**Kick-off: hand-guided vacuum drum lifter, 25 kg**

An integrator wants a vacuum gripper attachment for a clean production room. One operator takes a stainless drum by its wall, lifts it, turns it over a hopper and sets it down again. The integrator will fit each one to a single customer's site, and later sites will have other drums. We expect 20 a year.

**Load**
- Drum: 580 mm diameter, 600 mm high, 25 kg full. Its hoops lie within 130 mm of mid-height.
- Turning: 135 degrees either way. Shifting contents can put 25 N m on the turning axis. Turning must take no more than 50 N at the hand, and the drum must stay where it is left.
- Upright, it must be locked, also without air.

**Site**
- It hangs on the site's air balancer: 490 N at 6 bar, 1.8 m travel, rope ending in an 8 mm terminal with an M6 stud, G1/4 ports for lift and supply.
- Compressed air at 6 to 7 bar is the only supply.
- At most 20 kg, and 1,100 mm from the rope's end to the gripper's lowest point at any turn, hanging level without a drum.
- It is wiped down daily. Exposed metal must not rust.

**Safety**
- EN 13155: hold twice the rated load at the lowest vacuum that permits lifting, and hold the drum for five minutes after the air fails.
- An ungripped drum must not be lifted, nor a hanging one released by a wrong button.
- Each handle takes 200 N.

**Cost**
- Works cost EUR 7,000, without the balancer.

We are a small maker of special handling equipment. We can saw, turn, mill, grind, cut and fold sheet, weld and print plastics. Suppliers cast, forge, mould, extrude, stamp, harden and coat.

## Design

**What the drum does to the gripper**

A full drum weighs 245 N, and its centre lies 290 mm from the wall that we hold. That is 245 x 0.29 = 71 N m trying to peel the grip off.

The balancer gives 490 N. With 25 kg on a 20 kg tool it would need 441 N, so the mass limit is real.

**Four cups, spread wide**

Lifting is permitted from -0.6 bar. A 105 mm cup then holds 0.06 N/mm2 x 8,660 mm2 = 520 N. One row of two cups would resist the 71 N m only over its own radius: 71 / (2 x 0.0525) = 680 N each, so it peels off. Two rows 396 mm apart bring the pull down to 90 N on each upper cup, and the hoops pass between the rows: the cups' edges stay 198 - 52.5 = 145.5 mm from mid-height, the hoops within 130 mm.

The cup arms turn in by 24 degrees, so that the cups face the drum's axis. With the drum on its side, the cups carry it along their normals: 245 / (4 x sin 24) = 151 N each. Part-way round, this adds to the peeling pull, which is 90 / cos 24 = 98 N along a cup's axis: at worst sqrt(98^2 + 151^2) = 180 N.

Four hoses to four cups would flex at every turn. Instead the cup frame is welded airtight from 30 x 30 x 2 stainless 304 tube and is itself the duct. About 1,040 mm of tube with a 26 mm square bore stores 0.7 litre of vacuum. The frame bolts on with four M6 screws and a dowel, so another site's drum needs only another frame.

**Where the wire pulls**

The operator levels the tool at two grips; the left one lies 388 mm below the hook, the right one a little higher. I estimate the tool's own centre of gravity 25 mm behind the mast's centre line, from which the distances below count.

- Wire over the mast: a full drum needs about 245 x 412 / 388 = 260 N, less a little for the tool's weight.
- Wire over the drum's centre: the empty tool needs 162 x 437 / 388 = 182 N, and the arm reaches over the open drum.
- Wire 141 mm in front of the mast: about 70 N empty and 100 N full.

The third wins. A rail with eight holes at 22.5 mm pitch lets the integrator trim it on site. The link hangs in the fifth hole, the 141 mm one; the sixth would even the two forces near 80 N. From the first, at 51 mm, a full drum would need about 200 N. Let go without a drum, the tool leans by about 22 degrees, because its centre of gravity lies 166 mm behind the hook and, by my estimate, 415 mm below it.

The turning drum's corner sweeps sqrt(290^2 + 300^2) = 417 mm from the tilt axis. The arm's underside is at 552 mm, so it clears. The control box uses the same height, behind the mast.

The drum puts 245 x 0.412 = 101 N m into the mast's foot. Even if all of it reached a box-bolt hole, it would give about 80 MPa there, ignoring the welded sleeve, against roughly 210 MPa yield for 304.

**Turning 25 N m by hand**

A wheel straight on the shaft, with its crank at 72.5 mm, would need 25 / 0.0725 = 345 N. An air rotary actuator would do it, but air is springy when the contents slide, and it adds valves and cost. The cost aim decides for a bought 20:1 planetary reducer and a bought 160 mm handwheel.

A planetary gear runs backwards under load: 25 N m appears as 1.25 N m at the wheel. So a wave spring presses a laminate disc onto a ring in the reducer's input recess: 280 N x 0.3 x 18 mm = 1.5 N m, which holds 30 N m at the drum. The crank then needs (1.25 + 1.5) / 0.0725 = 38 N before gear losses. A turn of 135 degrees takes 7.5 turns of the crank.

A hard heave against the lock could break the reducer, which is rated 44 N m and 70 N m peak. The wheel therefore drives through a tolerance ring that slips at 4.5 N m. After the brake's share, (4.5 - 1.5) x 20 = 60 N m reaches the reducer. A ring that slips only at 5 N m would already let the peak through, so each ring's slip has to be measured.

**Shaft and bearings**

The reducer carries none of the drum's weight, only its torque. The drum hangs on a hollow 25 mm shaft of 420 stainless in two 6005 bearings, 33 mm between centres. The front one takes 245 x 435 / 33 = 3.2 kN from the drum and about 0.1 kN from the frame, against 6.5 kN static. The shaft sees 245 x 0.402 = 98 N m, or 71 MPa before the keyway's loss; the tempered bar yields at 600 MPa. Both bearing seats are bored in one pass after the sleeve is welded in, because welding would pull them out of line.

**A lock that needs no air**

A spring pushes a 12 mm pin into a disc on the shaft, 72 mm from the axis; air withdraws it. Nineteen holes give upright and every 15 degrees up to 135 each way. Welded stops stand 2 degrees past the last holes, so the pin can always reach them. If the wheel's 60 N m and the load's 25 N m add up, the pin takes 85 / 0.072 = 1.2 kN. Locked, 11 mm of it stays in its bronze bush, so the thinner piston rod is spared.

**Air logic instead of electrics**

The balancer lifts 82 N per bar: the empty tool floats at 2.0 bar and the full drum at 5.0 bar. That difference does the safety work.

- The up lever gets 6 bar only while the vacuum holds. Otherwise it gets 2.2 bar, or 180 N, which raises the empty tool and less than 2 kg more.
- The release button is shut off above 2.5 bar in the balancer.
- A check valve in the ejector keeps the vacuum, one in the up lever's feed keeps the lift air, and a hose-break valve guards the balancer's port.

The levers work spring-closed brass poppets in a milled aluminium block at the right grip. Sliding spools with seals crossing ports would wear and creep.

**Making twenty a year**

Tooling for castings or mouldings can't be spread over 20 tools. One size of square tube serves mast, arm, stem and cup frame, sawn and TIG welded. Plates are laser cut, and the box and button pods are folded sheet. Shafts, bushes and valve parts are turned. The two levers are printed in PA12 and painted red and green. Reducer, cylinder, cups, valves, gauge and fittings are bought.

**Hoses that turn with the drum**

A twin 8 mm hose coils round the wire and is clamped to the arm, so its pull stays off the tool's fittings. The vacuum hose reaches the cup frame through a free loop 440 mm long; either end of the tilt takes 415 mm of it. A rotary joint would be one more leak.

**Assembly and service**

1. Weld and bore the main frame; weld the cup frame and leak-test it.
2. Fit bush, bearings, shaft, lock cylinder, reducer and wheel.
3. Bolt on disc, cup frame and cups.
4. Fit out the box on the bench and bolt it to the mast.
5. Clamp on the grips, connect the rope, run the hoses and set the pressures.

The box cover drops 7 mm and pulls off toward the operator. The pressure settings and test points in the box then face the operator.

**Check against the brief**

- 25 kg on the balancer: met, (25 + 16.5) x 9.81 = 407 N of 490 N.
- Balancer's connections: met. The swivel takes the 8 mm terminal with its M6 stud, and G1/4 fittings screw into both ports.
- Tool mass: met, 16.5 kg of 20 kg.
- Height: met, about 990 mm of 1,100 mm, hanging level with a cup at its lowest.
- 135 degrees each way: met, the stops stand at 137. Hand force: met by calculation, 38 N of 50 N, which leaves 12 N for gear losses.
- Staying put: to be tested. The brake's 30 N m against 25 N m rests on a friction of 0.3.
- Locked upright without air: met, by the spring-driven pin.
- Twice the load: at most 2 x 180 = 360 N of 520 N per cup, part-way round. Upright it depends on friction with the wall; to be tested.
- Five minutes without air: to be tested. From -0.8 to -0.6 bar the frame tolerates a leak of only 0.7 x 0.2 = 0.14 litre.
- No lifting ungripped: met by the 2.2 bar feed. No release while hanging: missed if the lift hose parts, because the guard then opens under a hanging drum. A second valve in series must block the release button when the line is empty; it can open at about 1 bar, as the line keeps 1.8 bar in use. Its type, its place in the full box and its tubes have to be worked out before the tool goes to the workshop; the model doesn't have it yet. While the hose is whole, the guard holds for the drum, but a load under about 4 kg stays below its 2.5 bar, so the instructions forbid lifting one.
- 200 N on each handle: to be tested. The right grip's neck tube sees 74 MPa and the left bar 69 MPa, but the threaded studs of right grip and crank rely on their shoulders staying clamped; the preload for that has to be worked out first.
- No rust: open until the reducer's maker confirms the plating. Its ring gear and output face would be plain steel that has to be kept oiled, so both are specified nickel-plated on the outside from the reducer's maker, at a price still to be asked. Shaft, drive hub and lock pin are 420 stainless, which resists less than 304, so the buyer must name the cleaning agent.
- Air only: met.
- EUR 7,000: not costed; the parts list has to be priced before release. Hand turning, shared tube and bought units serve it.

Other open points: levelling a full drum takes about 100 N, also while the other hand turns it. The buyer has to say whether the 50 N covers this; if so, the link must shift along the rail between empty and full. The tool rises as the drum empties and is trimmed with the down lever. Between two lock holes only the brake holds. With holes from 75 degrees on only, a drum that slips near upright would swing over; the eight holes from 15 to 60 degrees let the pin catch it once its button is let go. Whether it drops in while the drum is moving, and whether the cups hold through the jolt, is to be tested. The foam on the right grip is harder to wipe clean than steel; whether the clean room admits it is a question to the buyer.

design.py (build123d, millimetres) builds the pieces and their assembly, and ends with product, the parts list, where each made piece names the folder of its shop programs. Part 1 of 3:

FILE: design.py
"""Hand-guided vacuum drum lifter for 25 kg, stainless, hanging on the wire of an air balancer."""
from math import acos, ceil, cos, degrees, pi, radians, sin, tan

from build123d import *


# Tool coordinates: origin where the tilt axis crosses the mast, x to the operator's right, y toward the drum, z up the mast.

# ---- Threads (diameter, pitch) and stock
M3, M4, M5, M6, M8, M10 = (3, 0.5), (4, 0.7), (5, 0.8), (6, 1), (8, 1.25), (10, 1.5)
G18, G14, G38 = (9.728, 0.907), (13.157, 1.337), (16.662, 1.337)  # ISO 228 G1/8, G1/4, G3/8
CLEAR, SINK_M5, CLINCH_HOLE = {3: 3.4, 4: 4.5, 5: 5.5, 6: 6.6}, 11.2, 4.2
PORT_TAP, VALVE_TAP, BODY_TAP, PILLAR_TAP, LIFT_TAP = 7.5, 8, 10, 9, 6.5  # thread depths
TUBE, WALL, TUBE_R, CAP_T, VENT_D = 30, 2, 2.5, 2, 4
HALF = TUBE / 2
ROUND_D = 22  # handlebar tube
SHEET, BEND_R = 1.5, 1.5
BEND = SHEET + BEND_R

# ---- Main frame
ARM_Z, ARM_L = 567, 226
RAIL_L, RAIL_H, RAIL_T, RAIL_R, RAIL_Y = 184, 35, 10, 6, 130
RAIL_HOLES, RAIL_PITCH, RAIL_HOLE_D, RAIL_SINK, RAIL_HOLE_H = 8, 22.5, 16, 1.5, 18
FOOT_W, FOOT_H, FOOT_WALL, FOOT_R = 80, 200, 3, 3.5
MAST_L = ARM_Z - FOOT_H / 2
MAST_SLEEVE = (7, 10)  # bore, outside: the box bolts clamp through these
MAST_HOLE, MAST_SINK = 10.2, 13.2  # weld chamfer; the bead is dressed flush

# ---- Suspension; heights are measured up the wire from the rail hole
HOOK_HOLE = 5  # counted from the mast
HOOK_Y, HOOK_Z = RAIL_Y + RAIL_PITCH * (HOOK_HOLE - (RAIL_HOLES + 1) / 2), ARM_Z + HALF + RAIL_HOLE_H
LEAN = 13  # as drawn, partly levelled by the hand; let go empty, the tool leans about 22
HOOK_HEIGHT = 826.1  # above the lips of the lower cups
LIFT_RANGE = (-120, 1680)  # wire paid out
LINK_WIRE, LINK_W, LINK_L, LINK_Z = 6, 20, 60, 4  # centre-line sizes
LINK_GAP, GATE_Z, GATE_L = (35, 47), 39, 20
SHACKLE_WIRE, SHACKLE_W, SHACKLE_L = 5, 15, 24
EYE_Z = LINK_Z + LINK_L - (LINK_WIRE + SHACKLE_WIRE) / 2 + SHACKLE_L
SWIVEL_D, SWIVEL_TOP, TONGUE_D, TONGUE_T, TONGUE_Z, EYE_D = 24, 42, 14, 9, (-7, 9), 5.2
SWIVEL_THREAD, SWIVEL_BORE, SWIVEL_FLOOR = (18, 1), 17, 15.5
SWIVEL_CAP_L, SWIVEL_CAP_H, SWIVEL_CAP_FLATS, SWIVEL_SET_Z = 12, 4, 21, 36
THRUST = (8, 16, 5)  # bore, outside, height
THRUST_Z = EYE_Z + SWIVEL_TOP - SWIVEL_CAP_L - THRUST[2]
TERMINAL_L, TERMINAL_STUD, GUIDE_BORE = 37, 8.5, 8.5  # guide, cap and bearing pass over the swaged stud
BALANCER_Z, BALANCER_X, BALANCER_W = 278, (-37, 70), 108
GUIDE_SCREWS = ((0, 18), (0, 40))
BALANCER_PORTS = {"lift": (81, -10, 22), "supply": (81, -10, 44)}
HOSE_BREAK_L, SUPPLY_FITTING_L = 36, 18
HOSE_D, HOSE_PITCH, HOSE_CLAMP_AT, HOSE_CLAMP_W = 8, 7, (30, 105, 553), 12
WRAP_PITCH, WRAP_SEAM = 12, 1
HOSE_STUD_Z, HOSE_STUD_L, HOSE_FOOT = 571, 20, 12
BALANCER_H = 240  # only the lower end of the balancer
COIL_R, COIL_HEADING = 68, -42
COIL = [  # each turn: (sideways, height) at its right, front, left and back
    ((90, 285), (11, 243), (-56, 240), (12, 226)),
    ((82, 217), (8, 202), (-63, 209), (2, 194)),
    ((70, 174), (-5, 169), (-78, 177), (-9, 161)),
    ((61, 153), (-14, 151), (-89, 155), (-19, 140)),
    ((51, 134), (-26, 131), (-104, 127), (-34, 116)),
    ((38, 117), (-35, 109), (-111, 96), (-46, 96)),
    ((23, 99), (-52, 85))]

# ---- Tilt bearing
BEARING, BEARING_R = (25, 47, 12), 0.6  # 6005, sealed on both sides: shaft k6, housing H7
SLEEVE_D, SLEEVE_Y, SLEEVE_L, SLEEVE_LIP, SLEEVE_LIP_D = 58, 21, 53, 3, 43
BEARING_Y, SPACER_L = 16, 21
CIRCLIP_D, CIRCLIP_BORE, CIRCLIP_T, CIRCLIP_GROOVE = 49.5, 42, 1.75, 1.85  # DIN 472
NUT_Y = BEARING_Y - 2 * BEARING[2] - SPACER_L
DISC_D, DISC_T, DISC_Y = 180, 5, 30
SHAFT_FLANGE_D, SHAFT_FLANGE_T, SHAFT_PILOT, SHAFT_L = 70, 8, 13, 68
SHAFT_THREAD, SHAFT_BORE = (25, 1.5), 14
TAB_WASHER_T, NUT_SLOT_W, SHAFT_SLOT_DEPTH = 1.25, 5, 2.3  # DIN 5406 MB5 under a DIN 981 KM5 nut
SHAFT_KEY, SHAFT_KEYWAY = (5, 28), 9.3  # DIN 6885
FRAME_PLATE, FRAME_BOLTS, DOWEL_X, DOWEL_D = (70, 60, 10), (48, 26), 26, 5
PILOT_DRILL, PILOT_SEAT_L = 24.5, SHAFT_PILOT - DISC_T + 1  # the frame plate's seat is bored after welding, short of the spine
LOCK_WASHER = (6.5, 10.8, 2.2)  # DIN 25201 wedge pair for M6
TILT = 135  # each way: the drum's wall then slopes 45 degrees, and powder runs out
OVERTRAVEL = 2  # the welded stops stand past the last lock holes, so that the pin always reaches them
STOP_ANGLE = TILT + OVERTRAVEL
STOP_R, STOP_HEAD, LUG, LUG_L = 50, 13, 12, 13

# ---- Reducer and handwheel; lengths run from the output face toward the operator
REDUCER_Y, REDUCER_D, REDUCER_FLANGE_D, REDUCER_PCD = -46, 64, 90, 79
REDUCER_FLANGE, REDUCER_BAND, REDUCER_SQUARE, REDUCER_L = (6, 11), (25, 61), 60, 87
MODULE, RING = 0.75, 72  # one ring gear for both stages
OUTPUT_STAGE, INPUT_STAGE = (18, 27, (31, 43)), (24, 24, (50, 58))  # teeth of sun and planet, and where they lie
OUTPUT_RATIO, INPUT_RATIO = (1 + RING / stage[0] for stage in (OUTPUT_STAGE, INPUT_STAGE))
RECESS_D, RECESS_Z = 43, REDUCER_L - 3
INPUT_D, INPUT_Z, INPUT_BORE, INPUT_FLOOR, INPUT_SCREW = 36, (71, 83.5), 14, 64, (11, -6, 78.5)  # slit clamping hub
HUB_D, HUB_T, HUB_PCD, HUB_STUB, HUB_PILOT = 45, 6, 31.5, 38, (20, 3)  # ISO 9409-1-31.5-4-M5
HUB_KEY_Z, HUB_KEY_DEPTH = HUB_T + 21, 3
PILLAR_D, PILLAR_SPIGOT = 10, 6
PILLAR_L = -REDUCER_Y + REDUCER_FLANGE[0] - HALF
WHEEL_Y, WHEEL_D, RIM_W, RIM_Z = -140, 160, 15, (27, 37)
WHEEL_HUB_D, WHEEL_HUB_L, WHEEL_BORE = 30, 26, 14  # 14 H7
SPOKE = ((10, 14, 25, 14), (20, 16, 20, 11), (32, 20, 17, 9), (44, 24, 16, 8), (56, 28, 15, 7), (63, 30.5, 17, 7), (68, 31.5, 25, 7))  # radius, height, width, thickness
SPOKE_ANGLE = 60
CRANK_R = (WHEEL_D - RIM_W) / 2
WASHER_D, WASHER_T = 28, 4.5
# Drag brake in the reducer's recess: 280 N x 0.3 x 18 mm = 1.5 N m, which through 20:1 holds 30 N m at any tilt.
BRAKE_RING, BRAKE_D, BRAKE_T, BRAKE_SPRING = (30, 42, 1), 42, 3, (27, 35, 3)
DRIVER_D, DRIVER_FLATS, DRIVER_PLAY = 26, 22, 0.3  # the flats turn the brake disc
BRAKE_Z = RECESS_Z + BRAKE_RING[2]
SHAFT_COLLAR_Z = BRAKE_Z + BRAKE_T + BRAKE_SPRING[2]
WHEEL_Z = REDUCER_Y - WHEEL_Y
# The wheel drives through a tolerance ring that slips at 4.5 N m, so reducer, lock and stops get 60 N m at most.
SLIP_GROOVE_D, SLIP_GROOVE_L, SLIP_RING_L, WHEEL_FLOAT, WHEEL_TAP = 12.5, 12.2, 12, 0.2, 13.5

# ---- Lock
LOCK_X, LOCK_STROKE, CYLINDER_Y, CYLINDER_W, CYLINDER_L, CYLINDER_HOLES = -72, 10, 0, 36, 47, 22  # ISO 21287, 20 mm bore
CYLINDER_PORTS, ROD_D, ROD_OUT = (5, 42), 10, 6
BRACKET_X, BRACKET_H, BRACKET_T = (-19, -FOOT_W / 2 - LOCK_X), 38, 8
LOCK_ANGLES = [0] + [side * angle for side in (-1, 1) for angle in range(15, TILT + 1, 15)]  # upright, and every 15 degrees each way, to catch a drum that slips
LOCK_GAP = 3  # between bush and disc
BUSH_END = DISC_Y - LOCK_GAP  # the withdrawn pin ends flush with its bush
BUSH_BORE, BUSH_D, BUSH_L, LOCK_BOSS_D = 12, 16, BUSH_END - CYLINDER_Y, 22  # the bore is sized after pressing
# Locked, 11 mm of the pin stay in the bush and take the side load; the thinner piston rod runs clear of it.
PIN_D, PIN_L, PIN_STUD, PIN_SLOT, LOCK_HOLE_D = BUSH_BORE - 0.04, BUSH_L - ROD_OUT, 9, 1.5, 12.5
PIN_Y = CYLINDER_Y + ROD_OUT + LOCK_STROKE

# ---- Cup frame
FRAME_Y, ROW_Z, CROSSBAR_L, KNEE, CUP_ARM_L, CUP_AT = 60, 198, 148, 24, 95, 78
SPINE_L = 2 * ROW_Z - TUBE
DUCT_D, PORT_Z = 16, 168
CUP_BOSS, PORT_BOSS, BOSS_SPIGOT = (24, 6, 21), (18, 3, 14), 5  # head, its height, hole in the tube
CUP_D, CUP_H, COLLAR_D, HOLDER_D = 105, 48, 64, 48
COLLAR_SCREW_Z, COLLAR_SEAT = 25.5, 7
DRUM_D, DRUM_Y = 580, 412  # the drum that the cups are set for, 600 high, and its centre; its hoops lie between the rows
CUP_TURNS = (0, 0, 50, 55)  # where each cup comes tight on its thread

# ---- Control box
BOX_W, BOX_FRONT, BOX_Z, BOX_TOP = 144, -94, 323, 573
COVER_BACK, COVER_R, COVER_SCREW_Y, COVER_SCREW_Z = -19, 2.5, -24, (340, 446, 552)
LID_LIP, LID_OVER, SIDE_FLANGE, SIDE_FLANGE_Z = 9, 2, 17, (333, 563)
FLOOR_Z, WALL_Y = BOX_Z + 1, -HALF - SHEET
BOX_BOLT_Z = (350, 530)
GAUGE_AT, GAUGE_D, INDICATOR_AT, PANEL_HOLE = (-35, 473), 40, (-5, 531), 22.5  # IEC 60947-5-1 panel hole
LID_ELBOWS, LID_HEADINGS, BULKHEAD = ((-32, -75), (30, -75)), (45, 90), (12, 1)
FLOOR_UNIONS, FLOOR_GROMMETS, GROMMET_HOLE = ((-56, -63), (2, -72)), ((-54, -38), (33, -60)), 19
RELEASE_D, RELEASE_H = 11.5, 3  # the green collars of the floor unions
RELEASE_SLEEVE, RELEASE_BARB, RELEASE_PLAY, RELEASE_SLIT = 7.6, (8.6, 1.4), 0.2, 1.2
RELEASE_LEDGE, RELEASE_STROKE = 3.5, 0.8
HOSE_UNION_AT, WALL_GROMMET_AT, SMALL_GROMMET_HOLE = (25, 480), (-24, 535), 10
EJECTOR_AT, EJECTOR = (-42, 461), (48, 76, 26)
FILTER_AT, FILTER_SLANT, FILTER_L = (-86, -2, 411), 29, 58
TEE_AT, TEE_L, TIE_Z = (-29, 0, 282), 50, (266, 298)
VALVE_T = 20
VALVES = {  # centre (x, z), (width, height), ports {name: (x, z, tube)}
    "Regulator": ((50, 535), (30, 64), {"in": (0, -7, 6), "out": (7.5, -22, 6), "low": (-7.5, -22, 6)}),
    "Manifold": ((50, 450), (30, 90), {"grip": (0, 32, 6), "in": (0, 16, 6), "sense": (0, 0, 6), "twin": (0, -15, 4), "unlock": (0, -28, 4)}),
    "Load guard": ((50, 372), (32, 56), {"lever": (-8, 2, 6), "balancer": (-8, 19, 6), "red": (9, -14, 4), "reset": (9, 4, 4), "blow": (9, 19, 4)}),
    "Grip valve": ((-48.5, 530), (32, 56), {"in": (7, -18, 6), "out": (7, 0, 6), "set": (-9, -18, 4), "reset": (-9, 16, 4)}),
    "Sensing valve": ((-42, 392), (40, 56), {"in": (10, 3, 6), "lever": (-12, 6, 6), "low": (-4, -16, 6), "vacuum": (12, -16, 6), "gauge": (-2, 20, 4), "indicator": (12, 20, 4)})}
VALVE_SCREWS = ((-10, -8), (10, 8))
# With the cover off, a key reaches each setting from the front, and a gauge plugs into its test point.
SETTINGS = {"Regulator": ((-7.5, 22), (7.5, 22)), "Load guard": ((0, -22.5),)}
TEST_POINTS = {"Regulator": ((-8, 7), (8, 7)), "Load guard": ((-9, -14),)}
INSERTION = {4: 12, 6: 14, 8: 17}  # depth of a tube in its push-in socket
BEND_RADIUS = {4: 13, 6: 20}  # of the tubes in the box: over three diameters
GALLERY_D, GALLERY_Z, GALLERY_L = 8.7, 8, 82
PORT_THREAD, FITTING_L, BULKHEAD_L, TEE_BRANCH = {4: M5, 6: G18}, 14, 12, 22
GAUGE_STUB, INDICATOR_STUB = (-26, 14), (-18, 10)  # depth behind the cover, reach
EJECTOR_PORTS = {  # place, direction, thread
    "vacuum": ((-24, 13, 11), (-1, 0, 0), G14), "spare 1": ((-24, 6.5, -6), (-1, 0, 0), G18), "spare 2": ((-24, 19.5, -6), (-1, 0, 0), G18),
    "air": ((8, 8, 38), (0, 0, 1), G18), "blow": ((18, 19, 38), (0, 0, 1), M5), "exhaust": ((14, 13, -38), (0, 0, -1), G18)}
ELBOWS = {  # tube, thread, stud length, flats, height, reach
    "Vacuum elbow": (8, G14, 8, 17, 24, 26), "Frame elbow": (8, G18, 6, 13, 15, 22), "Lid elbow": (8, BULKHEAD, BULKHEAD_L, 16, 18, 22),
    "Ejector elbow": (6, BULKHEAD, BULKHEAD_L, 14, 18, 19), "Lift elbow": (6, M5, 4, 9, 11, 17), "Lock elbow": (4, M5, 4, 8, 9, 15)}

# ---- Handlebar
BAR_Z, CLAMP, CLAMP_T, CLAMP_BOLTS = 212, 58, 6, (38, 44)
STEM_L, BAR_Y, BAR_L, BAR_PLATE, BAR_BOLTS = 68, -73, 199, (40, 50, 6), (24, 37)
NUT_PLATE_T, STEM_CAP_T = 8, 5
LEFT_GRIP_L, LEFT_GRIP_END, LEFT_GRIP_SEAMS = 126, 6, (24, 116)
PALM_AT, PALM_TURN, PALM, PALM_RIB, RELIEF = 70, -50, (15, 28), 3, 0.5  # ribbed oval on the grip
GRIP_BORE, FOAM_BORE = ROUND_D - 0.6, ROUND_D + 0.1  # the rubber grip is stretched on, the foam one glued
NECK_L, RISER_L, SLOPE = 35, 64, 35
NECK_MITRE = (90 - SLOPE) / 2
NECK_Y = -HALF - CLAMP_T - STEM_L - STEM_CAP_T
HANDLE_PLATE, HANDLE_SCREWS = (40, 54, 4), (28, 40)
FOAM_D, FOAM_L, CORE_L, CORE_STUD = 33, 125, 118, 13
TOMMY_D, TOMMY_Z, GRIP_SET_Y = 6, 108, 7

# ---- Lever valve: origin where the grip meets it, y away from the operator
BODY_W, BODY_L, BODY_Z = 40, 54, (-28, 17)
HINGE_Y, HINGE_TOP, SLOT_W, SLOT_FLOOR = 38, 37, 12.5, 23
PIVOT, PIVOT_D, LEVER_X, LEVER_SWING = (46, 30), 4, 10, 9
LEVER_UNDER, PADDLE_W = 34, 17
# A released lever lies on its spool with its heel clear of the slot's floor, so it can't hold the poppet open.
HEEL_GAP, LEVER_FREE = 0.7, 6  # lifted by so many degrees, the heel meets the floor
# Each spool is a poppet that its spring and the balancer's air hold shut; no seal passes a port.
SPOOL_Y, SPOOL_STEM, SPOOL_STROKE = 23, 6, 3.6
SPOOL_BORE, SEAT_Z, SPOOL_WAIST, WAIST_Z, CONE_Z = 6.1, -3, 2.6, (0, 5), -2.4
SEAT_RING, STEM_RING, STEM_RING_Z = (5.3, 1.5), (6, 1.8), (5.2, 7.6)
# The seat ring is captive in a dovetail, 1.25 wide at its mouth, between the spool's cone and the rim of the poppet cap.
SPOOL_NECK, GROOVE_D, GROOVE_Z, SPOOL_PIN = 4.2, 8.5, (-4.3, -3.2), (3, 5)
POPPET_D, POPPET_Z, POPPET_NOSE = 10.2, -5.75, 5.5
PLUG_L, PLUG_HEAD, PLUG_SEAT = 6.5, (17, 3), (17.5, 3.5)  # the plug's head seats in a counterbore, below the face
GLAND_THREAD, GLAND_L, GLAND_HEAD, GLAND_FLATS = (10, 1), 6, (13, 2), 11
GLAND_NOSE = BODY_Z[1] - GLAND_L - STEM_RING_Z[1]
PASSAGE_D, LIFT_PORT_Z = 2.8, -6
SPRING_D, SPRING_WIRE, SPRING_COILS, SPRING_FREE = 7.8, 0.9, 4.5, 16
SPOOL_FLOOR = BODY_Z[0] + PLUG_SEAT[1] + PLUG_L
SPRING_L = POPPET_Z - SPOOL_FLOOR
PLUG_IN_L = 28  # the valves that plug into the throttles
TAB_SCREWS, THROTTLE_PORT = ((11, 11), (46, 11)), (6.5, 20)

# ---- Button pods: origin on the edge between button face and screwed face
POD_W, POD_D, POD_H, POD_TOE = 52, 36, 54, (12, 72)
POD_T = 2  # sheet and inner bend radius
POD_FREE = 2 * POD_T + 1
POD_SCREWS, POD_SCREW_Z, POD_SPACER_L, BUTTON_X, BUTTON_STROKE = (36, 30), -25, 30, 17.5, 3
RIGHT_POD_AT, TAB_Y, TAB_H, TAB_RIB = (-BODY_W / 2 - POD_D, -11, -10), (15, 65), 29, 10
LEFT_POD_X, LEFT_POD_TILT, LEFT_POD_REACH = -73, 50, 52
TWIN_PITCH = 24
BUTTON_THREAD, BUTTON_SHANK, RING_NUT, COLLAR_SET_Z = (22, 1), 14, (27, 3), -5
BUTTON_VALVE_L, TWIN_PORTS, UNLOCK_PORTS = 37, ((-5, 0), (3, 5), (3, -5)), ((0, -5), (0, 5))

CUT = Mode.SUBTRACT


# ======== Features that many pieces share
def rod(d, z0, z1, mode=Mode.ADD):
    with Locations((0, 0, (z0 + z1) / 2)):
        Cylinder(d / 2, abs(z1 - z0), mode=mode)


def block(x0, x1, y0, y1, z0, z1, mode=Mode.ADD):
    with Locations(((x0 + x1) / 2, (y0 + y1) / 2, (z0 + z1) / 2)):
        Box(abs(x1 - x0), abs(y1 - y0), abs(z1 - z0), mode=mode)


def hexagon(flats, z0, z1, mode=Mode.ADD):
    with BuildSketch(Plane.XY.offset(z0)) as outline:
        RegularPolygon(flats / 2, 6, major_radius=False)
    extrude(outline.sketch, z1 - z0, mode=mode)


def plate(w, h, t, r):
    with BuildSketch() as outline:
        RectangleRounded(w, h, r)
    extrude(outline.sketch, t)


def outline_of(corners, plane=Plane.XY):
    """A polygon; a corner's third number is its radius."""
    with BuildSketch(plane) as outline:
        points = [c[:2] for c in corners]
        area = sum(a[0] * b[1] - b[0] * a[1] for a, b in zip(points, points[1:] + points[:1]))
        Polygon(*(points if area > 0 else points[::-1]), align=None)
        for x, y, r in (c for c in corners if len(c) == 3):
            fillet(outline.vertices().sort_by_distance((x, y, 0))[0], r)
    return outline.sketch


def turned(profile, mode=Mode.ADD):
    """A body of revolution about z from (radius, z) corners."""
    revolve(outline_of(profile, Plane.XZ), Axis.Z, mode=mode)


def tap_drill(thread):
    return round(thread[0] - thread[1] + 0.001, 1)


def drilled(d, depth):
    """A blind hole along -z that ends in a 140 degree point."""
    rod(d, 0, -depth, CUT)
    with Locations(facing((0, 0, -depth), (0, 0, -1))):
        Cone(d / 2, 0, d / 2 * tan(radians(20)), align=None, mode=CUT)


def tapped(thread, depth):
    """A blind tapped hole along -z, drilled two pitches deeper."""
    rod(thread[0], 0, -depth, CUT)
    drilled(tap_drill(thread), depth + 2 * thread[1])


def facing(at, normal):
    return Plane(origin=at, z_dir=normal).location


def box_section(w=TUBE, h=TUBE, wall=WALL, r=TUBE_R):
    with BuildSketch() as section:
        RectangleRounded(w, h, r)
        RectangleRounded(w - 2 * wall, h - 2 * wall, r - wall, mode=CUT)
    return section.sketch


def round_section():
    with BuildSketch() as section:
        Circle(ROUND_D / 2)
        Circle(ROUND_D / 2 - WALL, mode=CUT)
    return section.sketch


def sawn(section, length, start=0, end=0):
    """A length of tube along z, its ends bevelled about x."""
    extrude(Pos(0, 0, -TUBE) * section, length + 2 * TUBE)
    for z, bevel, keep in ((0, start, Keep.TOP), (length, end, Keep.BOTTOM)):
        split(bisect_by=Plane((0, 0, z), z_dir=(0, -sin(radians(bevel)), cos(radians(bevel)))), keep=keep)


def folded(line, plane, r=BEND_R, t=SHEET):
    """The section of a folded sheet: the metal lies to the left of the line."""
    points = [Vector(p) for p in line]
    ways = [(b - a).normalized() for a, b in zip(points, points[1:])]
    near, far = [], []
    for k, p in enumerate(points):
        a, b = ways[max(k - 1, 0)], ways[min(k, len(ways) - 1)]
        q = p + Vector(-a.Y - b.Y, a.X + b.X) * t / (1 + a.dot(b))
        radii = ((), ()) if a is b else ((r + t,), (r,)) if a.cross(b).Z > 0 else ((r,), (r + t,))
        near.append((p.X, p.Y, *radii[0]))
        far.append((q.X, q.Y, *radii[1]))
    return outline_of(near + far[::-1], plane)


def polar(r, angle):
    return r * cos(radians(angle)), r * sin(radians(angle))


def grid(w, h):
    return [(x * w / 2, y * h / 2) for x in (-1, 1) for y in (-1, 1)]


def teeth(count, tip=1.0, root=1.25, backlash=0.08):
    """Involute outline, 20 degrees, with a tooth on +x."""
    pitch = MODULE * count / 2
    base, low, high = pitch * cos(radians(20)), pitch - root * MODULE, pitch + tip * MODULE

    def half_angle(r):
        roll = acos(min(base / r, 1))
        return degrees((pi * MODULE / 2 - backlash) / (2 * pitch) + tan(radians(20)) - radians(20) - tan(roll) + roll)

    radii = [low + (high - low) * k / 3 for k in range(4)]
    flanks = [(r, -half_angle(r)) for r in radii] + [(r, half_angle(r)) for r in radii[::-1]]
    return outline_of([polar(r, 360 * k / count + a) for k in range(count) for r, a in flanks])


PILLARS = [polar(REDUCER_PCD / 2, 45 + 90 * k) for k in range(4)]
HUB_SCREWS = [polar(HUB_PCD / 2, 45 + 90 * k) for k in range(4)]
LOCK_HOLES = [polar(LOCK_X, angle) for angle in sorted(LOCK_ANGLES)]
RAIL_HOLE_X = [RAIL_PITCH * (k - (RAIL_HOLES - 1) / 2) for k in range(RAIL_HOLES)]


# ======== Main frame
def make_mast():
    with BuildPart() as mast:
        sawn(box_section(), MAST_L, end=-45)
        with Locations(*[facing((0, side * HALF, z - FOOT_H / 2), (0, side, 0)) for z in BOX_BOLT_Z for side in (-1, 1)]):
            CounterSinkHole(MAST_HOLE / 2, MAST_SINK / 2, HALF, 90)
    return mast.part


def make_mast_sleeve():
    return ring(*MAST_SLEEVE, TUBE)


def make_top_arm():
    with BuildPart() as arm:
        sawn(box_section(), ARM_L, start=45)
    return arm.part


def make_tube_cap():
    with BuildPart() as cap:
        plate(TUBE, TUBE, CAP_T, TUBE_R)
    return cap.part


def make_rail():
    with BuildPart() as rail:
        end = RAIL_L / 2
        extrude(outline_of([(-end, 0), (end, 0), (end, RAIL_H, RAIL_R), (-end, RAIL_H, RAIL_R)]), RAIL_T / 2, both=True)
        with Locations(*[facing((x, RAIL_HOLE_H, side * RAIL_T / 2), (0, 0, side)) for x in RAIL_HOLE_X for side in (-1, 1)]):
            CounterSinkHole(RAIL_HOLE_D / 2, RAIL_HOLE_D / 2 + RAIL_SINK, RAIL_T, 90)
    return rail.part


def make_foot_tube():
    with BuildPart() as foot:
        extrude(box_section(FOOT_W, TUBE, FOOT_WALL, FOOT_R), FOOT_H / 2 - CAP_T, both=True)
        with Locations(Plane.XZ):
            rod(SLEEVE_D + 0.2, -HALF, HALF, CUT)
            with Locations(*PILLARS):
                rod(PILLAR_SPIGOT, HALF - FOOT_WALL, HALF, CUT)
    return foot.part


def make_foot_cap():
    with BuildPart() as cap:
        plate(FOOT_W, TUBE, CAP_T, FOOT_R)
        rod(VENT_D, 0, CAP_T, CUT)  # vents the weldment
    return cap.part


def make_bearing_sleeve():
    outside, seat, groove, lip = SLEEVE_D / 2, BEARING[1] / 2, SLEEVE_Y - BEARING_Y, SLEEVE_L - SLEEVE_LIP
    with BuildPart() as sleeve:
        turned([(seat + 0.8, 0), (outside - 0.5, 0), (outside, 0.5), (outside, SLEEVE_L - 0.5), (outside - 0.5, SLEEVE_L),
                (SLEEVE_LIP_D / 2, SLEEVE_L), (SLEEVE_LIP_D / 2, lip), (seat, lip), (seat, 0.8)])
        rod(CIRCLIP_D, groove - CIRCLIP_GROOVE, groove, CUT)
    return sleeve.part


def make_pillar():
    with BuildPart() as pillar:
        rod(PILLAR_D, 0, PILLAR_L)
        rod(PILLAR_SPIGOT - 0.1, -FOOT_WALL, 0)
        chamfer(pillar.edges().sort_by(Axis.Z)[0], 0.5)
        with Locations((0, 0, PILLAR_L)):
            tapped(M4, PILLAR_TAP)
    return pillar.part


def make_stop_lug():
    with BuildPart() as lug:
        block(-LUG / 2, LUG / 2, -LUG / 2, LUG / 2, 0, LUG_L)
    return lug.part


def make_lock_bracket():
    (left, right), h = BRACKET_X, BRACKET_H / 2
    with BuildPart() as bracket:
        extrude(outline_of([(left, -h, 5), (right, -h), (right, h), (left, h, 5)]), BRACKET_T)
        rod(BUSH_D, 0, BRACKET_T, CUT)
        with Locations(*grid(CYLINDER_HOLES, CYLINDER_HOLES)):
            rod(M4[0], 0, BRACKET_T, CUT)
    return bracket.part


# ======== Tilt joint
def make_tilt_shaft():
    seat, flange, shoulder, nut = BEARING[0] / 2, SHAFT_FLANGE_D / 2, DISC_Y - BEARING_Y, DISC_Y - NUT_Y
    with BuildPart() as shaft:
        turned([(0, -SHAFT_PILOT), (seat - 1, -SHAFT_PILOT), (seat - 0.03, 1 - SHAFT_PILOT), (seat - 0.03, 0), (flange, 0),
                (flange, SHAFT_FLANGE_T), (15.5, SHAFT_FLANGE_T), (15.5, shoulder), (seat, shoulder, BEARING_R),
                (seat, SHAFT_L - 1), (seat - 1, SHAFT_L), (0, SHAFT_L)])
        turned([(seat - 1.1, nut - 2), (seat, nut - 2), (seat, nut + 1), (seat - 1.1, nut + 1)], CUT)  # thread relief
        rod(SHAFT_BORE, -SHAFT_PILOT, SHAFT_L, CUT)
        block(0, SHAFT_KEYWAY, -SHAFT_KEY[0] / 2, SHAFT_KEY[0] / 2, -SHAFT_PILOT, SHAFT_L, CUT)
        with BuildSketch(Plane.YZ.offset(-seat)):  # slot for the tab washer
            with Locations((0, SHAFT_L)):
                SlotCenterToCenter(2 * (SHAFT_L - nut), NUT_SLOT_W, rotation=90)
        extrude(amount=SHAFT_SLOT_DEPTH, mode=CUT)
        flange_holes(SHAFT_FLANGE_T, M6[0], DOWEL_D)
    return shaft.part


def ring(bore, outside, height):
    with BuildPart() as part:
        rod(outside, 0, height)
        rod(bore, 0, height, CUT)
    return part.part


def make_inner_spacer():
    return ring(BEARING[0] + 0.2, 31, SPACER_L)


def make_outer_spacer():
    return ring(SLEEVE_LIP_D, BEARING[1] - 0.2, SPACER_L)


def make_drive_hub():
    with BuildPart() as hub:
        rod(HUB_PILOT[0] - 0.04, -HUB_PILOT[1], 0)
        rod(HUB_D, 0, HUB_T)
        rod(SHAFT_BORE - 0.04, HUB_T, HUB_T + HUB_STUB)
        ends = hub.edges().filter_by(GeomType.CIRCLE).sort_by(Axis.Z)
        chamfer([ends[0], ends[-1]], 0.8)
        with Locations(*[(x, y, HUB_T) for x, y in HUB_SCREWS]):
            CounterSinkHole(CLEAR[5] / 2, SINK_M5 / 2, HUB_T, 90)
        with BuildSketch(Plane.YZ.offset(SHAFT_BORE / 2)):
            with Locations((0, HUB_KEY_Z)):
                SlotOverall(SHAFT_KEY[1], SHAFT_KEY[0], rotation=90)
        extrude(amount=-HUB_KEY_DEPTH, mode=CUT)
    return hub.part


def make_wheel_shaft():
    stub, driver, collar, seat = INPUT_BORE / 2 - 0.01, DRIVER_D / 2, BRAKE_SPRING[1] / 2, WHEEL_BORE / 2 - 0.03
    tip, shoulder, end, middle = INPUT_FLOOR + 1, INPUT_Z[1], WHEEL_Z + WHEEL_HUB_L + WHEEL_FLOAT, WHEEL_Z + WHEEL_HUB_L / 2
    with BuildPart() as shaft:
        turned([(0, tip), (stub - 0.8, tip), (stub, tip + 0.8), (stub, shoulder, 0.6), (driver - 0.5, shoulder), (driver, shoulder + 0.5),
                (driver, SHAFT_COLLAR_Z), (collar, SHAFT_COLLAR_Z), (collar, WHEEL_Z), (seat, WHEEL_Z, 0.6), (seat, end - 0.5), (seat - 0.5, end), (0, end)])
        near, far = middle - SLIP_GROOVE_L / 2, middle + SLIP_GROOVE_L / 2
        turned([(SLIP_GROOVE_D / 2, near), (driver, near), (driver, far), (SLIP_GROOVE_D / 2, far)], CUT)
        for way in (-1, 1):
            block(-driver, driver, way * DRIVER_FLATS / 2, way * driver, shoulder, SHAFT_COLLAR_Z, CUT)
        with Locations((0, 0, end)):
            tapped(M5, WHEEL_TAP)
    return shaft.part


def make_brake_disc():
    with BuildPart() as disc:
        rod(BRAKE_D, 0, BRAKE_T)
        with BuildSketch() as hole:
            Circle((DRIVER_D + DRIVER_PLAY) / 2)
            Rectangle(BRAKE_D, DRIVER_FLATS + DRIVER_PLAY, mode=Mode.INTERSECT)
            fillet(hole.vertices(), 2.5)
        extrude(amount=BRAKE_T, mode=CUT)
    return disc.part


def make_wheel_washer():
    with BuildPart() as washer:
        rod(WASHER_D, 0, WASHER_T)
        chamfer(washer.edges().sort_by(Axis.Z)[-1], 1.2)
        with Locations((0, 0, WASHER_T)):
            CounterSinkHole(CLEAR[5] / 2, SINK_M5 / 2, WASHER_T, 90)
    return washer.part


def lock_pin_section():
    r = PIN_D / 2
    return [(0, -PIN_STUD), (2.4, -PIN_STUD), (3, 0.6 - PIN_STUD), (3, -2), (2.3, -2), (2.3, 0), (r - 0.5, 0), (r, 0.5), (r, PIN_L - 2), (r - 1, PIN_L), (0, PIN_L)]


def make_lock_pin():
    with BuildPart() as pin:
        turned(lock_pin_section())
        block(-PIN_D, PIN_D, -PIN_SLOT / 2, PIN_SLOT / 2, PIN_L - PIN_SLOT, PIN_L, CUT)
    return pin.part


def make_lock_bush():
    with BuildPart() as bush:
        rod(BUSH_D + 0.05, 0, BUSH_L)
        chamfer(bush.edges().sort_by(Axis.Z)[0], 0.5)
        rod(BUSH_BORE, 0, BUSH_L, CUT)
    return bush.part


def make_lock_boss():
    return ring(BUSH_D, LOCK_BOSS_D, BUSH_L - BRACKET_T)


# ======== Cup frame: welded tight, it is the vacuum duct and reservoir
def make_spine():
    with BuildPart() as spine:
        extrude(box_section(), SPINE_L / 2, both=True)
        with Locations(facing((0, -HALF, PORT_Z), (0, -1, 0))):
            rod(PORT_BOSS[2], -WALL, 0, CUT)
    return spine.part


def make_crossbar():
    with BuildPart() as bar:
        sawn(box_section(), CROSSBAR_L, KNEE / 2, -KNEE / 2)
        with Locations(facing((HALF, 0, CROSSBAR_L / 2), (1, 0, 0))):
            rod(DUCT_D, -WALL, 0, CUT)
    return bar.part


def make_cup_arm():
    with BuildPart() as arm:
        sawn(box_section(), CUP_ARM_L, KNEE / 2)
        with Locations(facing((0, HALF, CUP_AT), (0, 1, 0))):
            rod(CUP_BOSS[2], -WALL, 0, CUT)
    return arm.part


def weld_boss(head, height, hole, thread):
    with BuildPart() as boss:
        rod(head, 0, height)
        rod(hole - 0.2, -BOSS_SPIGOT, 0)
        chamfer(boss.edges().sort_by(Axis.Z)[0], 0.5)
        rod(thread[0], -BOSS_SPIGOT, height, CUT)
    return boss.part


def make_cup_boss():
    return weld_boss(*CUP_BOSS, G38)


def make_port_boss():
    return weld_boss(*PORT_BOSS, G18)


def flange_holes(t, bolt_d, dowel_d):
    with Locations(*grid(*FRAME_BOLTS)):
        rod(bolt_d, 0, t, CUT)
    with Locations((DOWEL_X, 0)):
        rod(dowel_d, 0, t, CUT)


def make_frame_plate():
    with BuildPart() as part:
        plate(*FRAME_PLATE, 8)
        rod(PILOT_DRILL, 0, FRAME_PLATE[2], CUT)
        rod(BEARING[0], 0, PILOT_SEAT_L, CUT)
        flange_holes(FRAME_PLATE[2], CLEAR[6], DOWEL_D + 0.1)
    return part.part


def make_lock_disc():
    with BuildPart() as disc:
        rod(DISC_D, 0, DISC_T)
        rod(BEARING[0], 0, DISC_T, CUT)
        flange_holes(DISC_T, CLEAR[6], DOWEL_D + 0.1)
        with Locations(*LOCK_HOLES):
            rod(LOCK_HOLE_D, 0, DISC_T, CUT)
        with Locations((0, -STOP_R)):
            rod(M8[0], 0, DISC_T, CUT)
    return disc.part


# ======== Control box, drawn in tool coordinates
def wall_screws():
    centres = [valve[0] for valve in VALVES.values()] + [EJECTOR_AT]
    return [(x + dx, z + dz) for x, z in centres for dx, dz in VALVE_SCREWS]


def cover_screw_holes(d):
    with Locations(*[facing((0, COVER_SCREW_Y, z), (1, 0, 0)) for z in COVER_SCREW_Z]):
        rod(d, -BOX_W, BOX_W, CUT)


def make_box_back():
    side, (low, high), front = BOX_W / 2 - SHEET, SIDE_FLANGE_Z, BOX_FRONT + SHEET + COVER_R
    with BuildPart() as back:
        extrude(folded([(front, FLOOR_Z), (-HALF, FLOOR_Z), (-HALF, BOX_TOP - SHEET)], Plane.YZ), side - 0.5, both=True)
        for way in (-1, 1):  # bend reliefs
            block(way * (side - BEND - 1), way * side, WALL_Y, -HALF, low - 2, BOX_TOP, CUT)
        tip = -HALF - SIDE_FLANGE
        extrude(folded([(side, tip), (side, -HALF), (-side, -HALF), (-side, tip)], Plane.XY.offset(low)), high - low)
        cover_screw_holes(CLINCH_HOLE)
        with Locations(Plane.XZ.offset(HALF)):
            for d, places in ((CLEAR[6], [(0, z) for z in BOX_BOLT_Z]), (CLEAR[4], wall_screws()),
                              (SMALL_GROMMET_HOLE, [WALL_GROMMET_AT]), (BULKHEAD[0] + 0.4, [HOSE_UNION_AT])):
                with Locations(*places):
                    rod(d, 0, SHEET, CUT)
        for d, places in ((GROMMET_HOLE, FLOOR_GROMMETS), (BULKHEAD[0] + 0.4, FLOOR_UNIONS)):
            with Locations(*places):
                rod(d, FLOOR_Z, FLOOR_Z + SHEET, CUT)
    return back.part


def make_box_lid():
    side, front, lip = BOX_W / 2 + LID_OVER, BOX_FRONT - LID_OVER, BOX_TOP - LID_LIP
    with BuildPart() as lid:
        extrude(folded([(-HALF, BOX_TOP), (front, BOX_TOP), (front, lip)], Plane.YZ), side - BEND - 0.8, both=True)
        extrude(folded([(side, lip), (side, BOX_TOP), (-side, BOX_TOP), (-side, lip)], Plane.XZ.offset(HALF)), -front - HALF - BEND - 0.8)
        block(-side, side, front, front + SHEET, lip, BOX_TOP - BEND - 0.8)  # the lips close the corners
        for way in (-1, 1):
            block(way * side, way * (side - SHEET), front + SHEET + 0.3, -HALF, lip, BOX_TOP - BEND - 0.8)
        with Locations(*LID_ELBOWS):
            rod(BULKHEAD[0] + 0.4, BOX_TOP - SHEET, BOX_TOP, CUT)
    return lid.part


def make_box_cover():
    side = BOX_W / 2
    with BuildPart() as cover:
        line = [(-side, COVER_BACK), (-side, BOX_FRONT), (side, BOX_FRONT), (side, COVER_BACK)]
        extrude(folded(line, Plane.XY.offset(BOX_Z), COVER_R), BOX_TOP - BEND - BOX_Z)
        cover_screw_holes(CLEAR[3] + 0.2)
        with Locations(Plane.XZ.offset(-BOX_FRONT)):
            for d, place in ((GAUGE_D - 1.5, GAUGE_AT), (PANEL_HOLE, INDICATOR_AT)):
                with Locations(place):
                    rod(d, -SHEET, 0, CUT)
    return cover.part


def make_manifold():
    _, (w, h), ports = VALVES["Manifold"]
    with BuildPart() as manifold:
        block(-w / 2, w / 2, -h / 2, h / 2, 0, VALVE_T)
        with Locations(facing((0, -h / 2, GALLERY_Z), (0, -1, 0))):
            rod(GALLERY_D, 0, -GALLERY_L, CUT)
            rod(G18[0], 0, -PORT_TAP, CUT)
        for x, y, tube in ports.values():
            with Locations((x, y)):
                rod(PORT_THREAD[tube][0], VALVE_T, VALVE_T - PORT_TAP, CUT)
                rod(tap_drill(PORT_THREAD[tube]), VALVE_T, GALLERY_Z, CUT)
        with Locations(*[facing((x, y, 0), (0, 0, -1)) for x, y in VALVE_SCREWS]):
            tapped(M4, VALVE_TAP)
    return manifold.part


# ======== Handlebar
def bolted_plate(w, h, t, bolts, d):
    with BuildPart() as part:
        plate(w, h, t, 5)
        with Locations(*grid(*bolts)):
            rod(d, 0, t, CUT)
    return part.part


def make_clamp_plate():
    with BuildPart() as part:
        add(bolted_plate(CLAMP, CLAMP, CLAMP_T, CLAMP_BOLTS, CLEAR[6]))
        rod(2 * VENT_D, 0, CLAMP_T, CUT)  # vents the stem
    return part.part


def make_clamp_nut_plate():
    return bolted_plate(CLAMP, CLAMP, NUT_PLATE_T, CLAMP_BOLTS, M6[0])


def make_bar_plate():
    return bolted_plate(*BAR_PLATE, BAR_BOLTS, CLEAR[6])


def make_bar_nut_plate():
    return bolted_plate(*BAR_PLATE[:2], NUT_PLATE_T, BAR_BOLTS, M6[0])


def make_handle_plate():
    with BuildPart() as part:
        add(bolted_plate(*HANDLE_PLATE, HANDLE_SCREWS, CLEAR[4]))
        rod(2 * VENT_D, 0, HANDLE_PLATE[2], CUT)  # vents the riser
    return part.part


def make_stem():
    with BuildPart() as stem:
        extrude(box_section(), STEM_L)
    return stem.part


def make_stem_cap():
    with BuildPart() as cap:
        plate(TUBE, TUBE, STEM_CAP_T, TUBE_R)
        rod(2 * VENT_D, 0, STEM_CAP_T, CUT)  # vents the neck
    return cap.part


def make_handlebar():
    with BuildPart() as bar:
        extrude(round_section(), BAR_L)
    return bar.part


def make_neck():
    with BuildPart() as neck:
        sawn(round_section(), NECK_L, end=-NECK_MITRE)
    return neck.part


def make_riser():
    with BuildPart() as riser:
        sawn(round_section(), RISER_L, start=NECK_MITRE)
    return riser.part


def make_valve_body():
    side, (bottom, top) = BODY_W / 2, BODY_Z
    with BuildPart() as body:
        extrude(outline_of([(0, bottom), (BODY_L, bottom), (BODY_L, HINGE_TOP), (HINGE_Y, HINGE_TOP), (HINGE_Y, top), (0, top)], Plane.YZ), side, both=True)
        for x in (-LEVER_X, LEVER_X):
            block(x - SLOT_W / 2, x + SLOT_W / 2, HINGE_Y, BODY_L, SLOT_FLOOR, HINGE_TOP, CUT)
            with Locations((x, SPOOL_Y)):
                rod(SPOOL_BORE, top, SEAT_Z, CUT)
                rod(GLAND_THREAD[0], top, top - GLAND_L - 1.5, CUT)
                rod(tap_drill(GLAND_THREAD), top, STEM_RING_Z[0], CUT)
                rod(tap_drill(G14), bottom, SEAT_Z, CUT)
                rod(G14[0], bottom, SPOOL_FLOOR + 2.5, CUT)
                rod(PLUG_SEAT[0], bottom, bottom + PLUG_SEAT[1], CUT)
            with Locations(facing((x, BODY_L, 0), (0, 1, 0))):  # throttle port
                tapped(G18, PORT_TAP)
                rod(PASSAGE_D, 0, SPOOL_Y - BODY_L, CUT)
        with Locations(facing((side, SPOOL_Y, LIFT_PORT_Z), (1, 0, 0))):  # balancer port, through both spring chambers
            rod(M5[0], 0, -LIFT_TAP, CUT)
            rod(tap_drill(M5), 0, -side - LEVER_X, CUT)
        with Locations(facing((side, GRIP_SET_Y, 0), (1, 0, 0))):  # set screw of the grip
            rod(M5[0], 0, -side, CUT)
        with Locations(facing((0, *PIVOT), (1, 0, 0))):
            rod(PIVOT_D, -side, side, CUT)
        with Locations(facing((0, 0, 0), (0, -1, 0))):
            tapped(M10, CORE_STUD + 2.5)
        with Locations(*[facing((-side, y, z), (-1, 0, 0)) for y, z in TAB_SCREWS]):
            tapped(M5, BODY_TAP)
        with Locations(*[facing((x, BODY_L / 2 + y, bottom), (0, 0, -1)) for x, y in grid(*HANDLE_SCREWS)]):
            tapped(M4, BODY_TAP)
    return body.part


def make_spool():
    stem, neck, waist, pin = (d / 2 for d in (SPOOL_STEM, SPOOL_NECK, SPOOL_WAIST, SPOOL_PIN[0] + 0.02))
    (floor, mouth), ball = GROOVE_Z, LEVER_UNDER - stem
    end = floor - SPOOL_PIN[1]
    with BuildPart() as spool:
        turned([(0, end), (pin - 0.3, end), (pin, end + 0.3), (pin, floor), (neck, floor), (stem, mouth),
                (stem, CONE_Z), (waist, WAIST_Z[0]), (waist, WAIST_Z[1]), (stem, WAIST_Z[1]), (stem, ball), (0, ball)])
        with Locations((0, 0, ball)):
            Sphere(stem, arc_size1=0, align=None)
    return spool.part


def make_poppet_cap():
    (floor, mouth), end = GROOVE_Z, SPOOL_FLOOR + SPOOL_STROKE
    with BuildPart() as cap:
        rod(POPPET_D, POPPET_Z, mouth)
        rod(POPPET_NOSE, end, POPPET_Z)
        rod(GROOVE_D, floor, mouth, CUT)
        with Locations((0, 0, floor)):
            rod(SPOOL_PIN[0], 0, -SPOOL_PIN[1] - 0.5, CUT)
            drilled(SPOOL_PIN[0] - 0.1, SPOOL_PIN[1] + 1.5)
    return cap.part


def headed_plug(thread, length, head, height, flats, bore, nose=0):
    """A screwed plug with a relief under its head and two spanner flats."""
    r, root, relief = thread[0] / 2, thread[0] / 2 - 0.7, 1.5 * thread[1]
    with BuildPart() as plug:
        turned([(0, -length), (r - 0.6, -length), (r, 0.6 - length), (r, -relief), (root, -relief), (root, 0),
                (head / 2, 0), (head / 2, height), (0, height)])
        if nose:
            rod(2 * (r - 0.6), -length - nose, -length)
        rod(bore, -length - nose, height, CUT)
        for way in (-1, 1):
            block(-head, head, way * flats / 2, way * head, 0, height, CUT)
    return plug.part


def make_spool_gland():
    return headed_plug(GLAND_THREAD, GLAND_L, *GLAND_HEAD, GLAND_FLATS, SPOOL_BORE, GLAND_NOSE)


def make_spool_spring():
    return ring(SPRING_D - 2 * SPRING_WIRE, SPRING_D, SPRING_L)


def make_lever():
    root, wide, tip, heel = SLOT_W / 2 - 0.3, PADDLE_W / 2, -12, SLOT_FLOOR + HEEL_GAP
    side_view = [(53, heel), (53, 36, 3), (22, 41, 60), (tip - 2, 41.5), (tip - 2, 37.5), (0, 37.5, 20), (15, LEVER_UNDER, 20),
                 (31, LEVER_UNDER, 4), (41, SLOT_FLOOR + 2, 3), (49, heel)]
    plan = [(root, 54), (-root, 54), (-root, 33, 20), (-wide, 14, 40), (-wide, tip, wide - 0.5), (wide, tip, wide - 0.5), (wide, 14, 40), (root, 33, 20)]
    with BuildPart() as lever:
        extrude(outline_of(side_view, Plane.YZ), wide + 1, both=True)
        extrude(outline_of(plan), 50, mode=Mode.INTERSECT)
        with Locations(facing((0, *PIVOT), (1, 0, 0))):
            rod(PIVOT_D + 0.4, -wide, wide, CUT)
    return lever.part


def make_grip_core():
    r = ROUND_D / 2
    with BuildPart() as core:
        turned([(0, -CORE_STUD), (4, -CORE_STUD), (5, 1 - CORE_STUD), (5, -2.5), (4, -2.5), (4, 0), (r, 0), (r, CORE_L - 1), (r - 1, CORE_L), (0, CORE_L)])
        with Locations(facing((0, 0, TOMMY_Z), (1, 0, 0))):
            rod(TOMMY_D, -ROUND_D, ROUND_D, CUT)
    return core.part

def pod_shell(top_l):
    """Screwed face, button face, sloping toe and two cheeks."""
    side, (toe_x, toe_z), free = POD_W / 2, POD_TOE, POD_FREE
    extrude(folded([(top_l, 0), (0, 0), (0, -POD_H), (toe_x, -toe_z)], Plane.XZ, POD_T, POD_T), side - free, both=True)
    block(free, top_l, -side, side, -POD_T, 0)
    extrude(folded([(10, side), (0, side), (0, -side), (10, -side)], Plane.XY.offset(-free), POD_T, POD_T), free + 2 - POD_H)
    cheek = [(free, -POD_T - 0.7), (POD_D - 2, -POD_T - 0.7), (POD_D - 2, -POD_H), (POD_D - toe_x, -toe_z), (toe_x, -toe_z), (free, -POD_H - 6)]
    for y in (side - POD_T, -side):
        extrude(outline_of(cheek, Plane.XZ.offset(y)), POD_T)
    with Locations((BUTTON_X, 0)):
        rod(PANEL_HOLE, -POD_T, 0, CUT)
    with Locations(*[facing((0, y, POD_SCREW_Z + z), (1, 0, 0)) for y, z in grid(*POD_SCREWS)]):
        rod(CLEAR[3], 0, POD_T, CUT)


def make_right_pod():
    top_l, (front, rear) = POD_D - POD_FREE, TAB_Y
    with BuildPart() as pod:
        pod_shell(top_l)
        extrude(outline_of([(POD_FREE, POD_W / 2), (top_l, POD_W / 2), (top_l, rear), (top_l - 4, rear)]), -POD_T)
        for height, start in ((TAB_H, front), (TAB_RIB, -POD_W / 2)):  # the tab runs on as a rib beside the buttons
            extrude(folded([(top_l - 1, -POD_T), (POD_D, -POD_T), (POD_D, height)], Plane.XZ.offset(-rear), POD_T, POD_T), rear - start)
        fillet(pod.edges().filter_by(Axis.X).group_by(Axis.Z)[-1], 3)
        with Locations(*[facing((POD_D, y - RIGHT_POD_AT[1], z - RIGHT_POD_AT[2]), (1, 0, 0)) for y, z in TAB_SCREWS]):
            rod(CLEAR[5], -POD_T, 0, CUT)
    return pod.part


def make_left_pod():
    with BuildPart() as pod:
        pod_shell(LEFT_POD_REACH + 6)
    return pod.part


def make_pod_lid():
    with BuildPart() as lid:
        plate(POD_W - 2 * POD_T - 0.6, -2 * (POD_SCREW_Z + POD_T + 0.5), POD_T, 2)
        with Locations(*grid(*POD_SCREWS)):
            rod(CLEAR[3], 0, POD_T, CUT)
    return lid.part


# ======== Swivel
def make_swivel_barrel():
    r, nose, (low, high) = SWIVEL_D / 2, TONGUE_D / 2, TONGUE_Z
    with BuildPart() as barrel:
        turned([(0, low), (nose - 2, low), (nose, low + 2), (nose, high), (r - 1.5, high), (r, high + 1.5), (r, SWIVEL_TOP), (0, SWIVEL_TOP)])
        rod(SWIVEL_BORE, SWIVEL_FLOOR, SWIVEL_TOP, CUT)
        rod(SWIVEL_THREAD[0], SWIVEL_TOP - SWIVEL_CAP_L - 1.5, SWIVEL_TOP, CUT)
        for way in (-1, 1):
            block(-r, r, way * TONGUE_T / 2, way * r, low, high, CUT)
        with Locations(Plane.XZ):
            rod(EYE_D, -r, r, CUT)
        with Locations(SWIVEL_SET):
            rod(M3[0], 0, -r, CUT)
    return barrel.part


def make_swivel_cap():
    return headed_plug(SWIVEL_THREAD, SWIVEL_CAP_L, SWIVEL_D, SWIVEL_CAP_H, SWIVEL_CAP_FLATS, THRUST[0] + 0.2)


# ======== Bought: fasteners and bearings
KEY_SIZE = {3: 2, 4: 2.5, 5: 3, 6: 4, 8: 5}
LOCK_NUTS = {5: (8, 4.7, 6.2), 6: (10, 5.2, 7), 8: (13, 6.8, 9.2)}  # ISO 7040: flats, hexagon, height


def make_screw(standard, d, length):
    r, tip = d / 2, {3: 0.36, 4: 0.48}.get(d, 0.6)
    shank = [(0, -length), (r - tip, -length), (r, tip - length)]
    with BuildPart() as screw:
        if standard == "ISO4762":
            head = 0.75 * d + 0.5
            turned(shank + [(r, 0), (head, 0), (head, 0.9 * d), (head - 0.1 * d, d), (0, d)])
            hexagon(min(d - 1, 6), 0.45 * d, d, CUT)
        elif standard == "ISO7380":
            head, h = min(0.95 * d, 5.25), 0.55 * d
            turned(shank + [(r, 0), (head, 0), (head, 0.15 * h), (0.9 * head, 0.42 * h), (0.7 * head, 0.76 * h), (0.46 * head, h), (0, h)])
            hexagon(KEY_SIZE[d], 0.4 * h, h, CUT)
        else:
            turned(shank + [(r, -0.62 * d), (1.12 * d, 0), (0, 0)])
            hexagon(KEY_SIZE[d], -0.44 * d, 0, CUT)
    return screw.part


def make_nut(d, flats, height):
    with BuildPart() as nut:
        hexagon(flats, 0, height)
        rod(d, 0, height, CUT)
    return nut.part


def make_lock_nut(d):
    flats, body, height = LOCK_NUTS[d]
    with BuildPart() as nut:
        hexagon(flats, 0, body)
        turned([(0, body), (0.47 * flats, body), (0.4 * flats, height), (0, height)])
        rod(d, 0, height, CUT)
    return nut.part


def make_weld_stud():
    with BuildPart() as stud:
        rod(6.5, 0, 0.8)
        rod(M5[0], 0, HOSE_STUD_L)
    return stud.part


def make_bearing_inner():
    with BuildPart() as race:
        add(ring(BEARING[0], 32, BEARING[2]))
        chamfer(race.edges().filter_by(GeomType.CIRCLE).group_by(SortBy.RADIUS)[0], BEARING_R)
    return race.part


def make_clinch_nut():
    with BuildPart() as nut:
        turned([(1.5, -0.9), (2.1, -0.9), (2.1, 0), (3.15, 0), (3.15, 1.5), (1.5, 1.5)])
    return nut.part


def make_spring_pin(d, length):
    with BuildPart() as pin:
        rod(d + 0.08, 0, length)
        chamfer(pin.edges().filter_by(GeomType.CIRCLE), d / 10)
        rod(0.6 * d, 0, length, CUT)
        block(0, d, -0.3, 0.3, 0, length, CUT)
    return pin.part


def make_key(width, length):
    with BuildPart() as key:
        with BuildSketch(Plane.YZ):
            SlotOverall(length, width, rotation=90)
        extrude(amount=width)
    return key.part


def make_circlip():
    with BuildPart() as clip:
        rod(CIRCLIP_D, 0, CIRCLIP_T)
        rod(CIRCLIP_BORE, 0, CIRCLIP_T, CUT)
        block(-5, 5, 0, CIRCLIP_D, 0, CIRCLIP_T, CUT)
        with Locations((-7.5, 19.5), (7.5, 19.5)):
            rod(5.5, 0, CIRCLIP_T)
            rod(2.5, 0, CIRCLIP_T, CUT)
    return clip.part


def make_shaft_nut():
    with BuildPart() as nut:
        turned([(12.5, 0), (16, 0), (19, 1.7), (19, 7), (12.5, 7)])
        with PolarLocations(19, 4):
            block(-2, 2, -NUT_SLOT_W / 2, NUT_SLOT_W / 2, 0, 7, CUT)
    return nut.part


def make_tab_washer():
    """Its tongue lies in the shaft's slot, and one of its thirteen teeth is bent into a slot of the nut."""
    t, half = TAB_WASHER_T, NUT_SLOT_W / 2 - 0.1
    slanted = [(15.5, 0), (16.4, 0), (20.8, 2.4), (20.2, 2.4 + t), (16.1, t), (15.5, t)]
    bent = [(15.5, 0), (17.1 + t, 0, t), (17.1 + t, 5), (17.1, 5), (17.1, t), (15.5, t)]
    with BuildPart() as washer:
        add(ring(BEARING[0] + 0.1, 32, t))
        block(-13, -10.5, -half, half, 0, t)
        for k in range(13):
            extrude(Rot(0, 0, 360 * k / 13) * outline_of(slanted if k else bent, Plane.XZ), half, both=True)
    return washer.part


def make_tolerance_ring():
    with BuildPart() as strip:
        add(ring(SLIP_GROOVE_D - 0.04, WHEEL_BORE + 0.04, SLIP_RING_L))
        block(0, WHEEL_BORE, -0.75, 0.75, 0, SLIP_RING_L, CUT)
    return strip.part


def make_set_screw(d, length):
    r, tip = d / 2, min(0.12 * d, 0.6)
    with BuildPart() as screw:
        turned([(0, -length), (r - tip, -length), (r, tip - length), (r, 0), (0, 0)])
        hexagon(round(d) / 2, -0.4 * length, 0, CUT)
    return screw.part


def make_o_ring(bore, cord):
    with BuildPart() as seal:
        Torus((bore + cord) / 2, cord / 2)
    return seal.part


def make_grommet(hole):
    r = hole / 2
    with BuildPart() as grommet:
        turned([(r - 1.5, -1.5), (r + 2, -1.5, 1), (r + 2, 0), (r, 0), (r, SHEET), (r + 2, SHEET), (r + 2, SHEET + 1.5, 1), (r - 1.5, SHEET + 1.5)])
    return grommet.part


# ======== Bought: planetary reducer, handwheel, crank handle, lock cylinder
def make_reducer_flange():
    with BuildPart() as housing:
        rod(REDUCER_FLANGE_D, *REDUCER_FLANGE)
        chamfer(housing.edges().filter_by(GeomType.CIRCLE), 0.5)
        rod(REDUCER_D, 2, REDUCER_BAND[0])
        rod(40.1, 2, REDUCER_BAND[0], CUT)
        with Locations(*PILLARS):
            rod(CLEAR[4], *REDUCER_FLANGE, CUT)
    return housing.part


def make_reducer_ring():
    with BuildPart() as gear:
        rod(REDUCER_D, *REDUCER_BAND)
        rod(57, REDUCER_BAND[0], OUTPUT_STAGE[2][0], CUT)
        rod(57, INPUT_STAGE[2][1], REDUCER_BAND[1], CUT)
        extrude(teeth(RING, 1.25, 0.9, -0.08), REDUCER_BAND[1], mode=CUT)
    return gear.part


def make_reducer_adapter():
    start, side = REDUCER_BAND[1], REDUCER_SQUARE
    with BuildPart() as adapter:
        with BuildSketch(Plane.XY.offset(REDUCER_L)) as square:
            Rectangle(side, side)
            chamfer(square.vertices(), 4)
        extrude(amount=-11)
        rod(REDUCER_D, start, start + 7)
        rod(side - 1, start, REDUCER_L)
        rod(INPUT_D + 0.1, INPUT_Z[0] - 0.1, REDUCER_L, CUT)
        rod(20.1, start, REDUCER_L, CUT)
        rod(RECESS_D, RECESS_Z, REDUCER_L, CUT)
        with Locations(INPUT_CLAMP):  # way in for the clamp screw, from below
            rod(7.5, 0, side, CUT)
        with Locations(*grid(44.5, 44.5)):
            rod(4.2, REDUCER_L - 8, REDUCER_L, CUT)
    return adapter.part


def orbit(stage):
    return MODULE * (stage[0] + stage[1]) / 2


def carrier_plate(stage, start):
    near, far = stage[2]
    rod(52, start, near - 0.1)
    with PolarLocations(orbit(stage), 3):
        rod(7.95, start, far + 0.5)


def make_reducer_carrier():
    with BuildPart() as carrier:
        rod(40, 0, REDUCER_BAND[0] + 0.1)
        carrier_plate(OUTPUT_STAGE, REDUCER_BAND[0] + 0.1)
        rod(HUB_PILOT[0], 0, HUB_PILOT[1] + 1, CUT)
        with Locations(*HUB_SCREWS):
            rod(M5[0], 0, 8, CUT)
    return carrier.part


def make_first_carrier():
    """The carrier of the input stage, with the sun of the output stage."""
    sun, _, (near, far) = OUTPUT_STAGE
    with BuildPart() as carrier:
        extrude(Pos(0, 0, near) * teeth(sun), far + 1 - near)
        carrier_plate(INPUT_STAGE, far + 1)
    return carrier.part


def make_planet(stage):
    _, count, (near, far) = stage
    with BuildPart() as planet:
        extrude(teeth(count), far - near)
        rod(8, 0, far, CUT)
    return planet.part
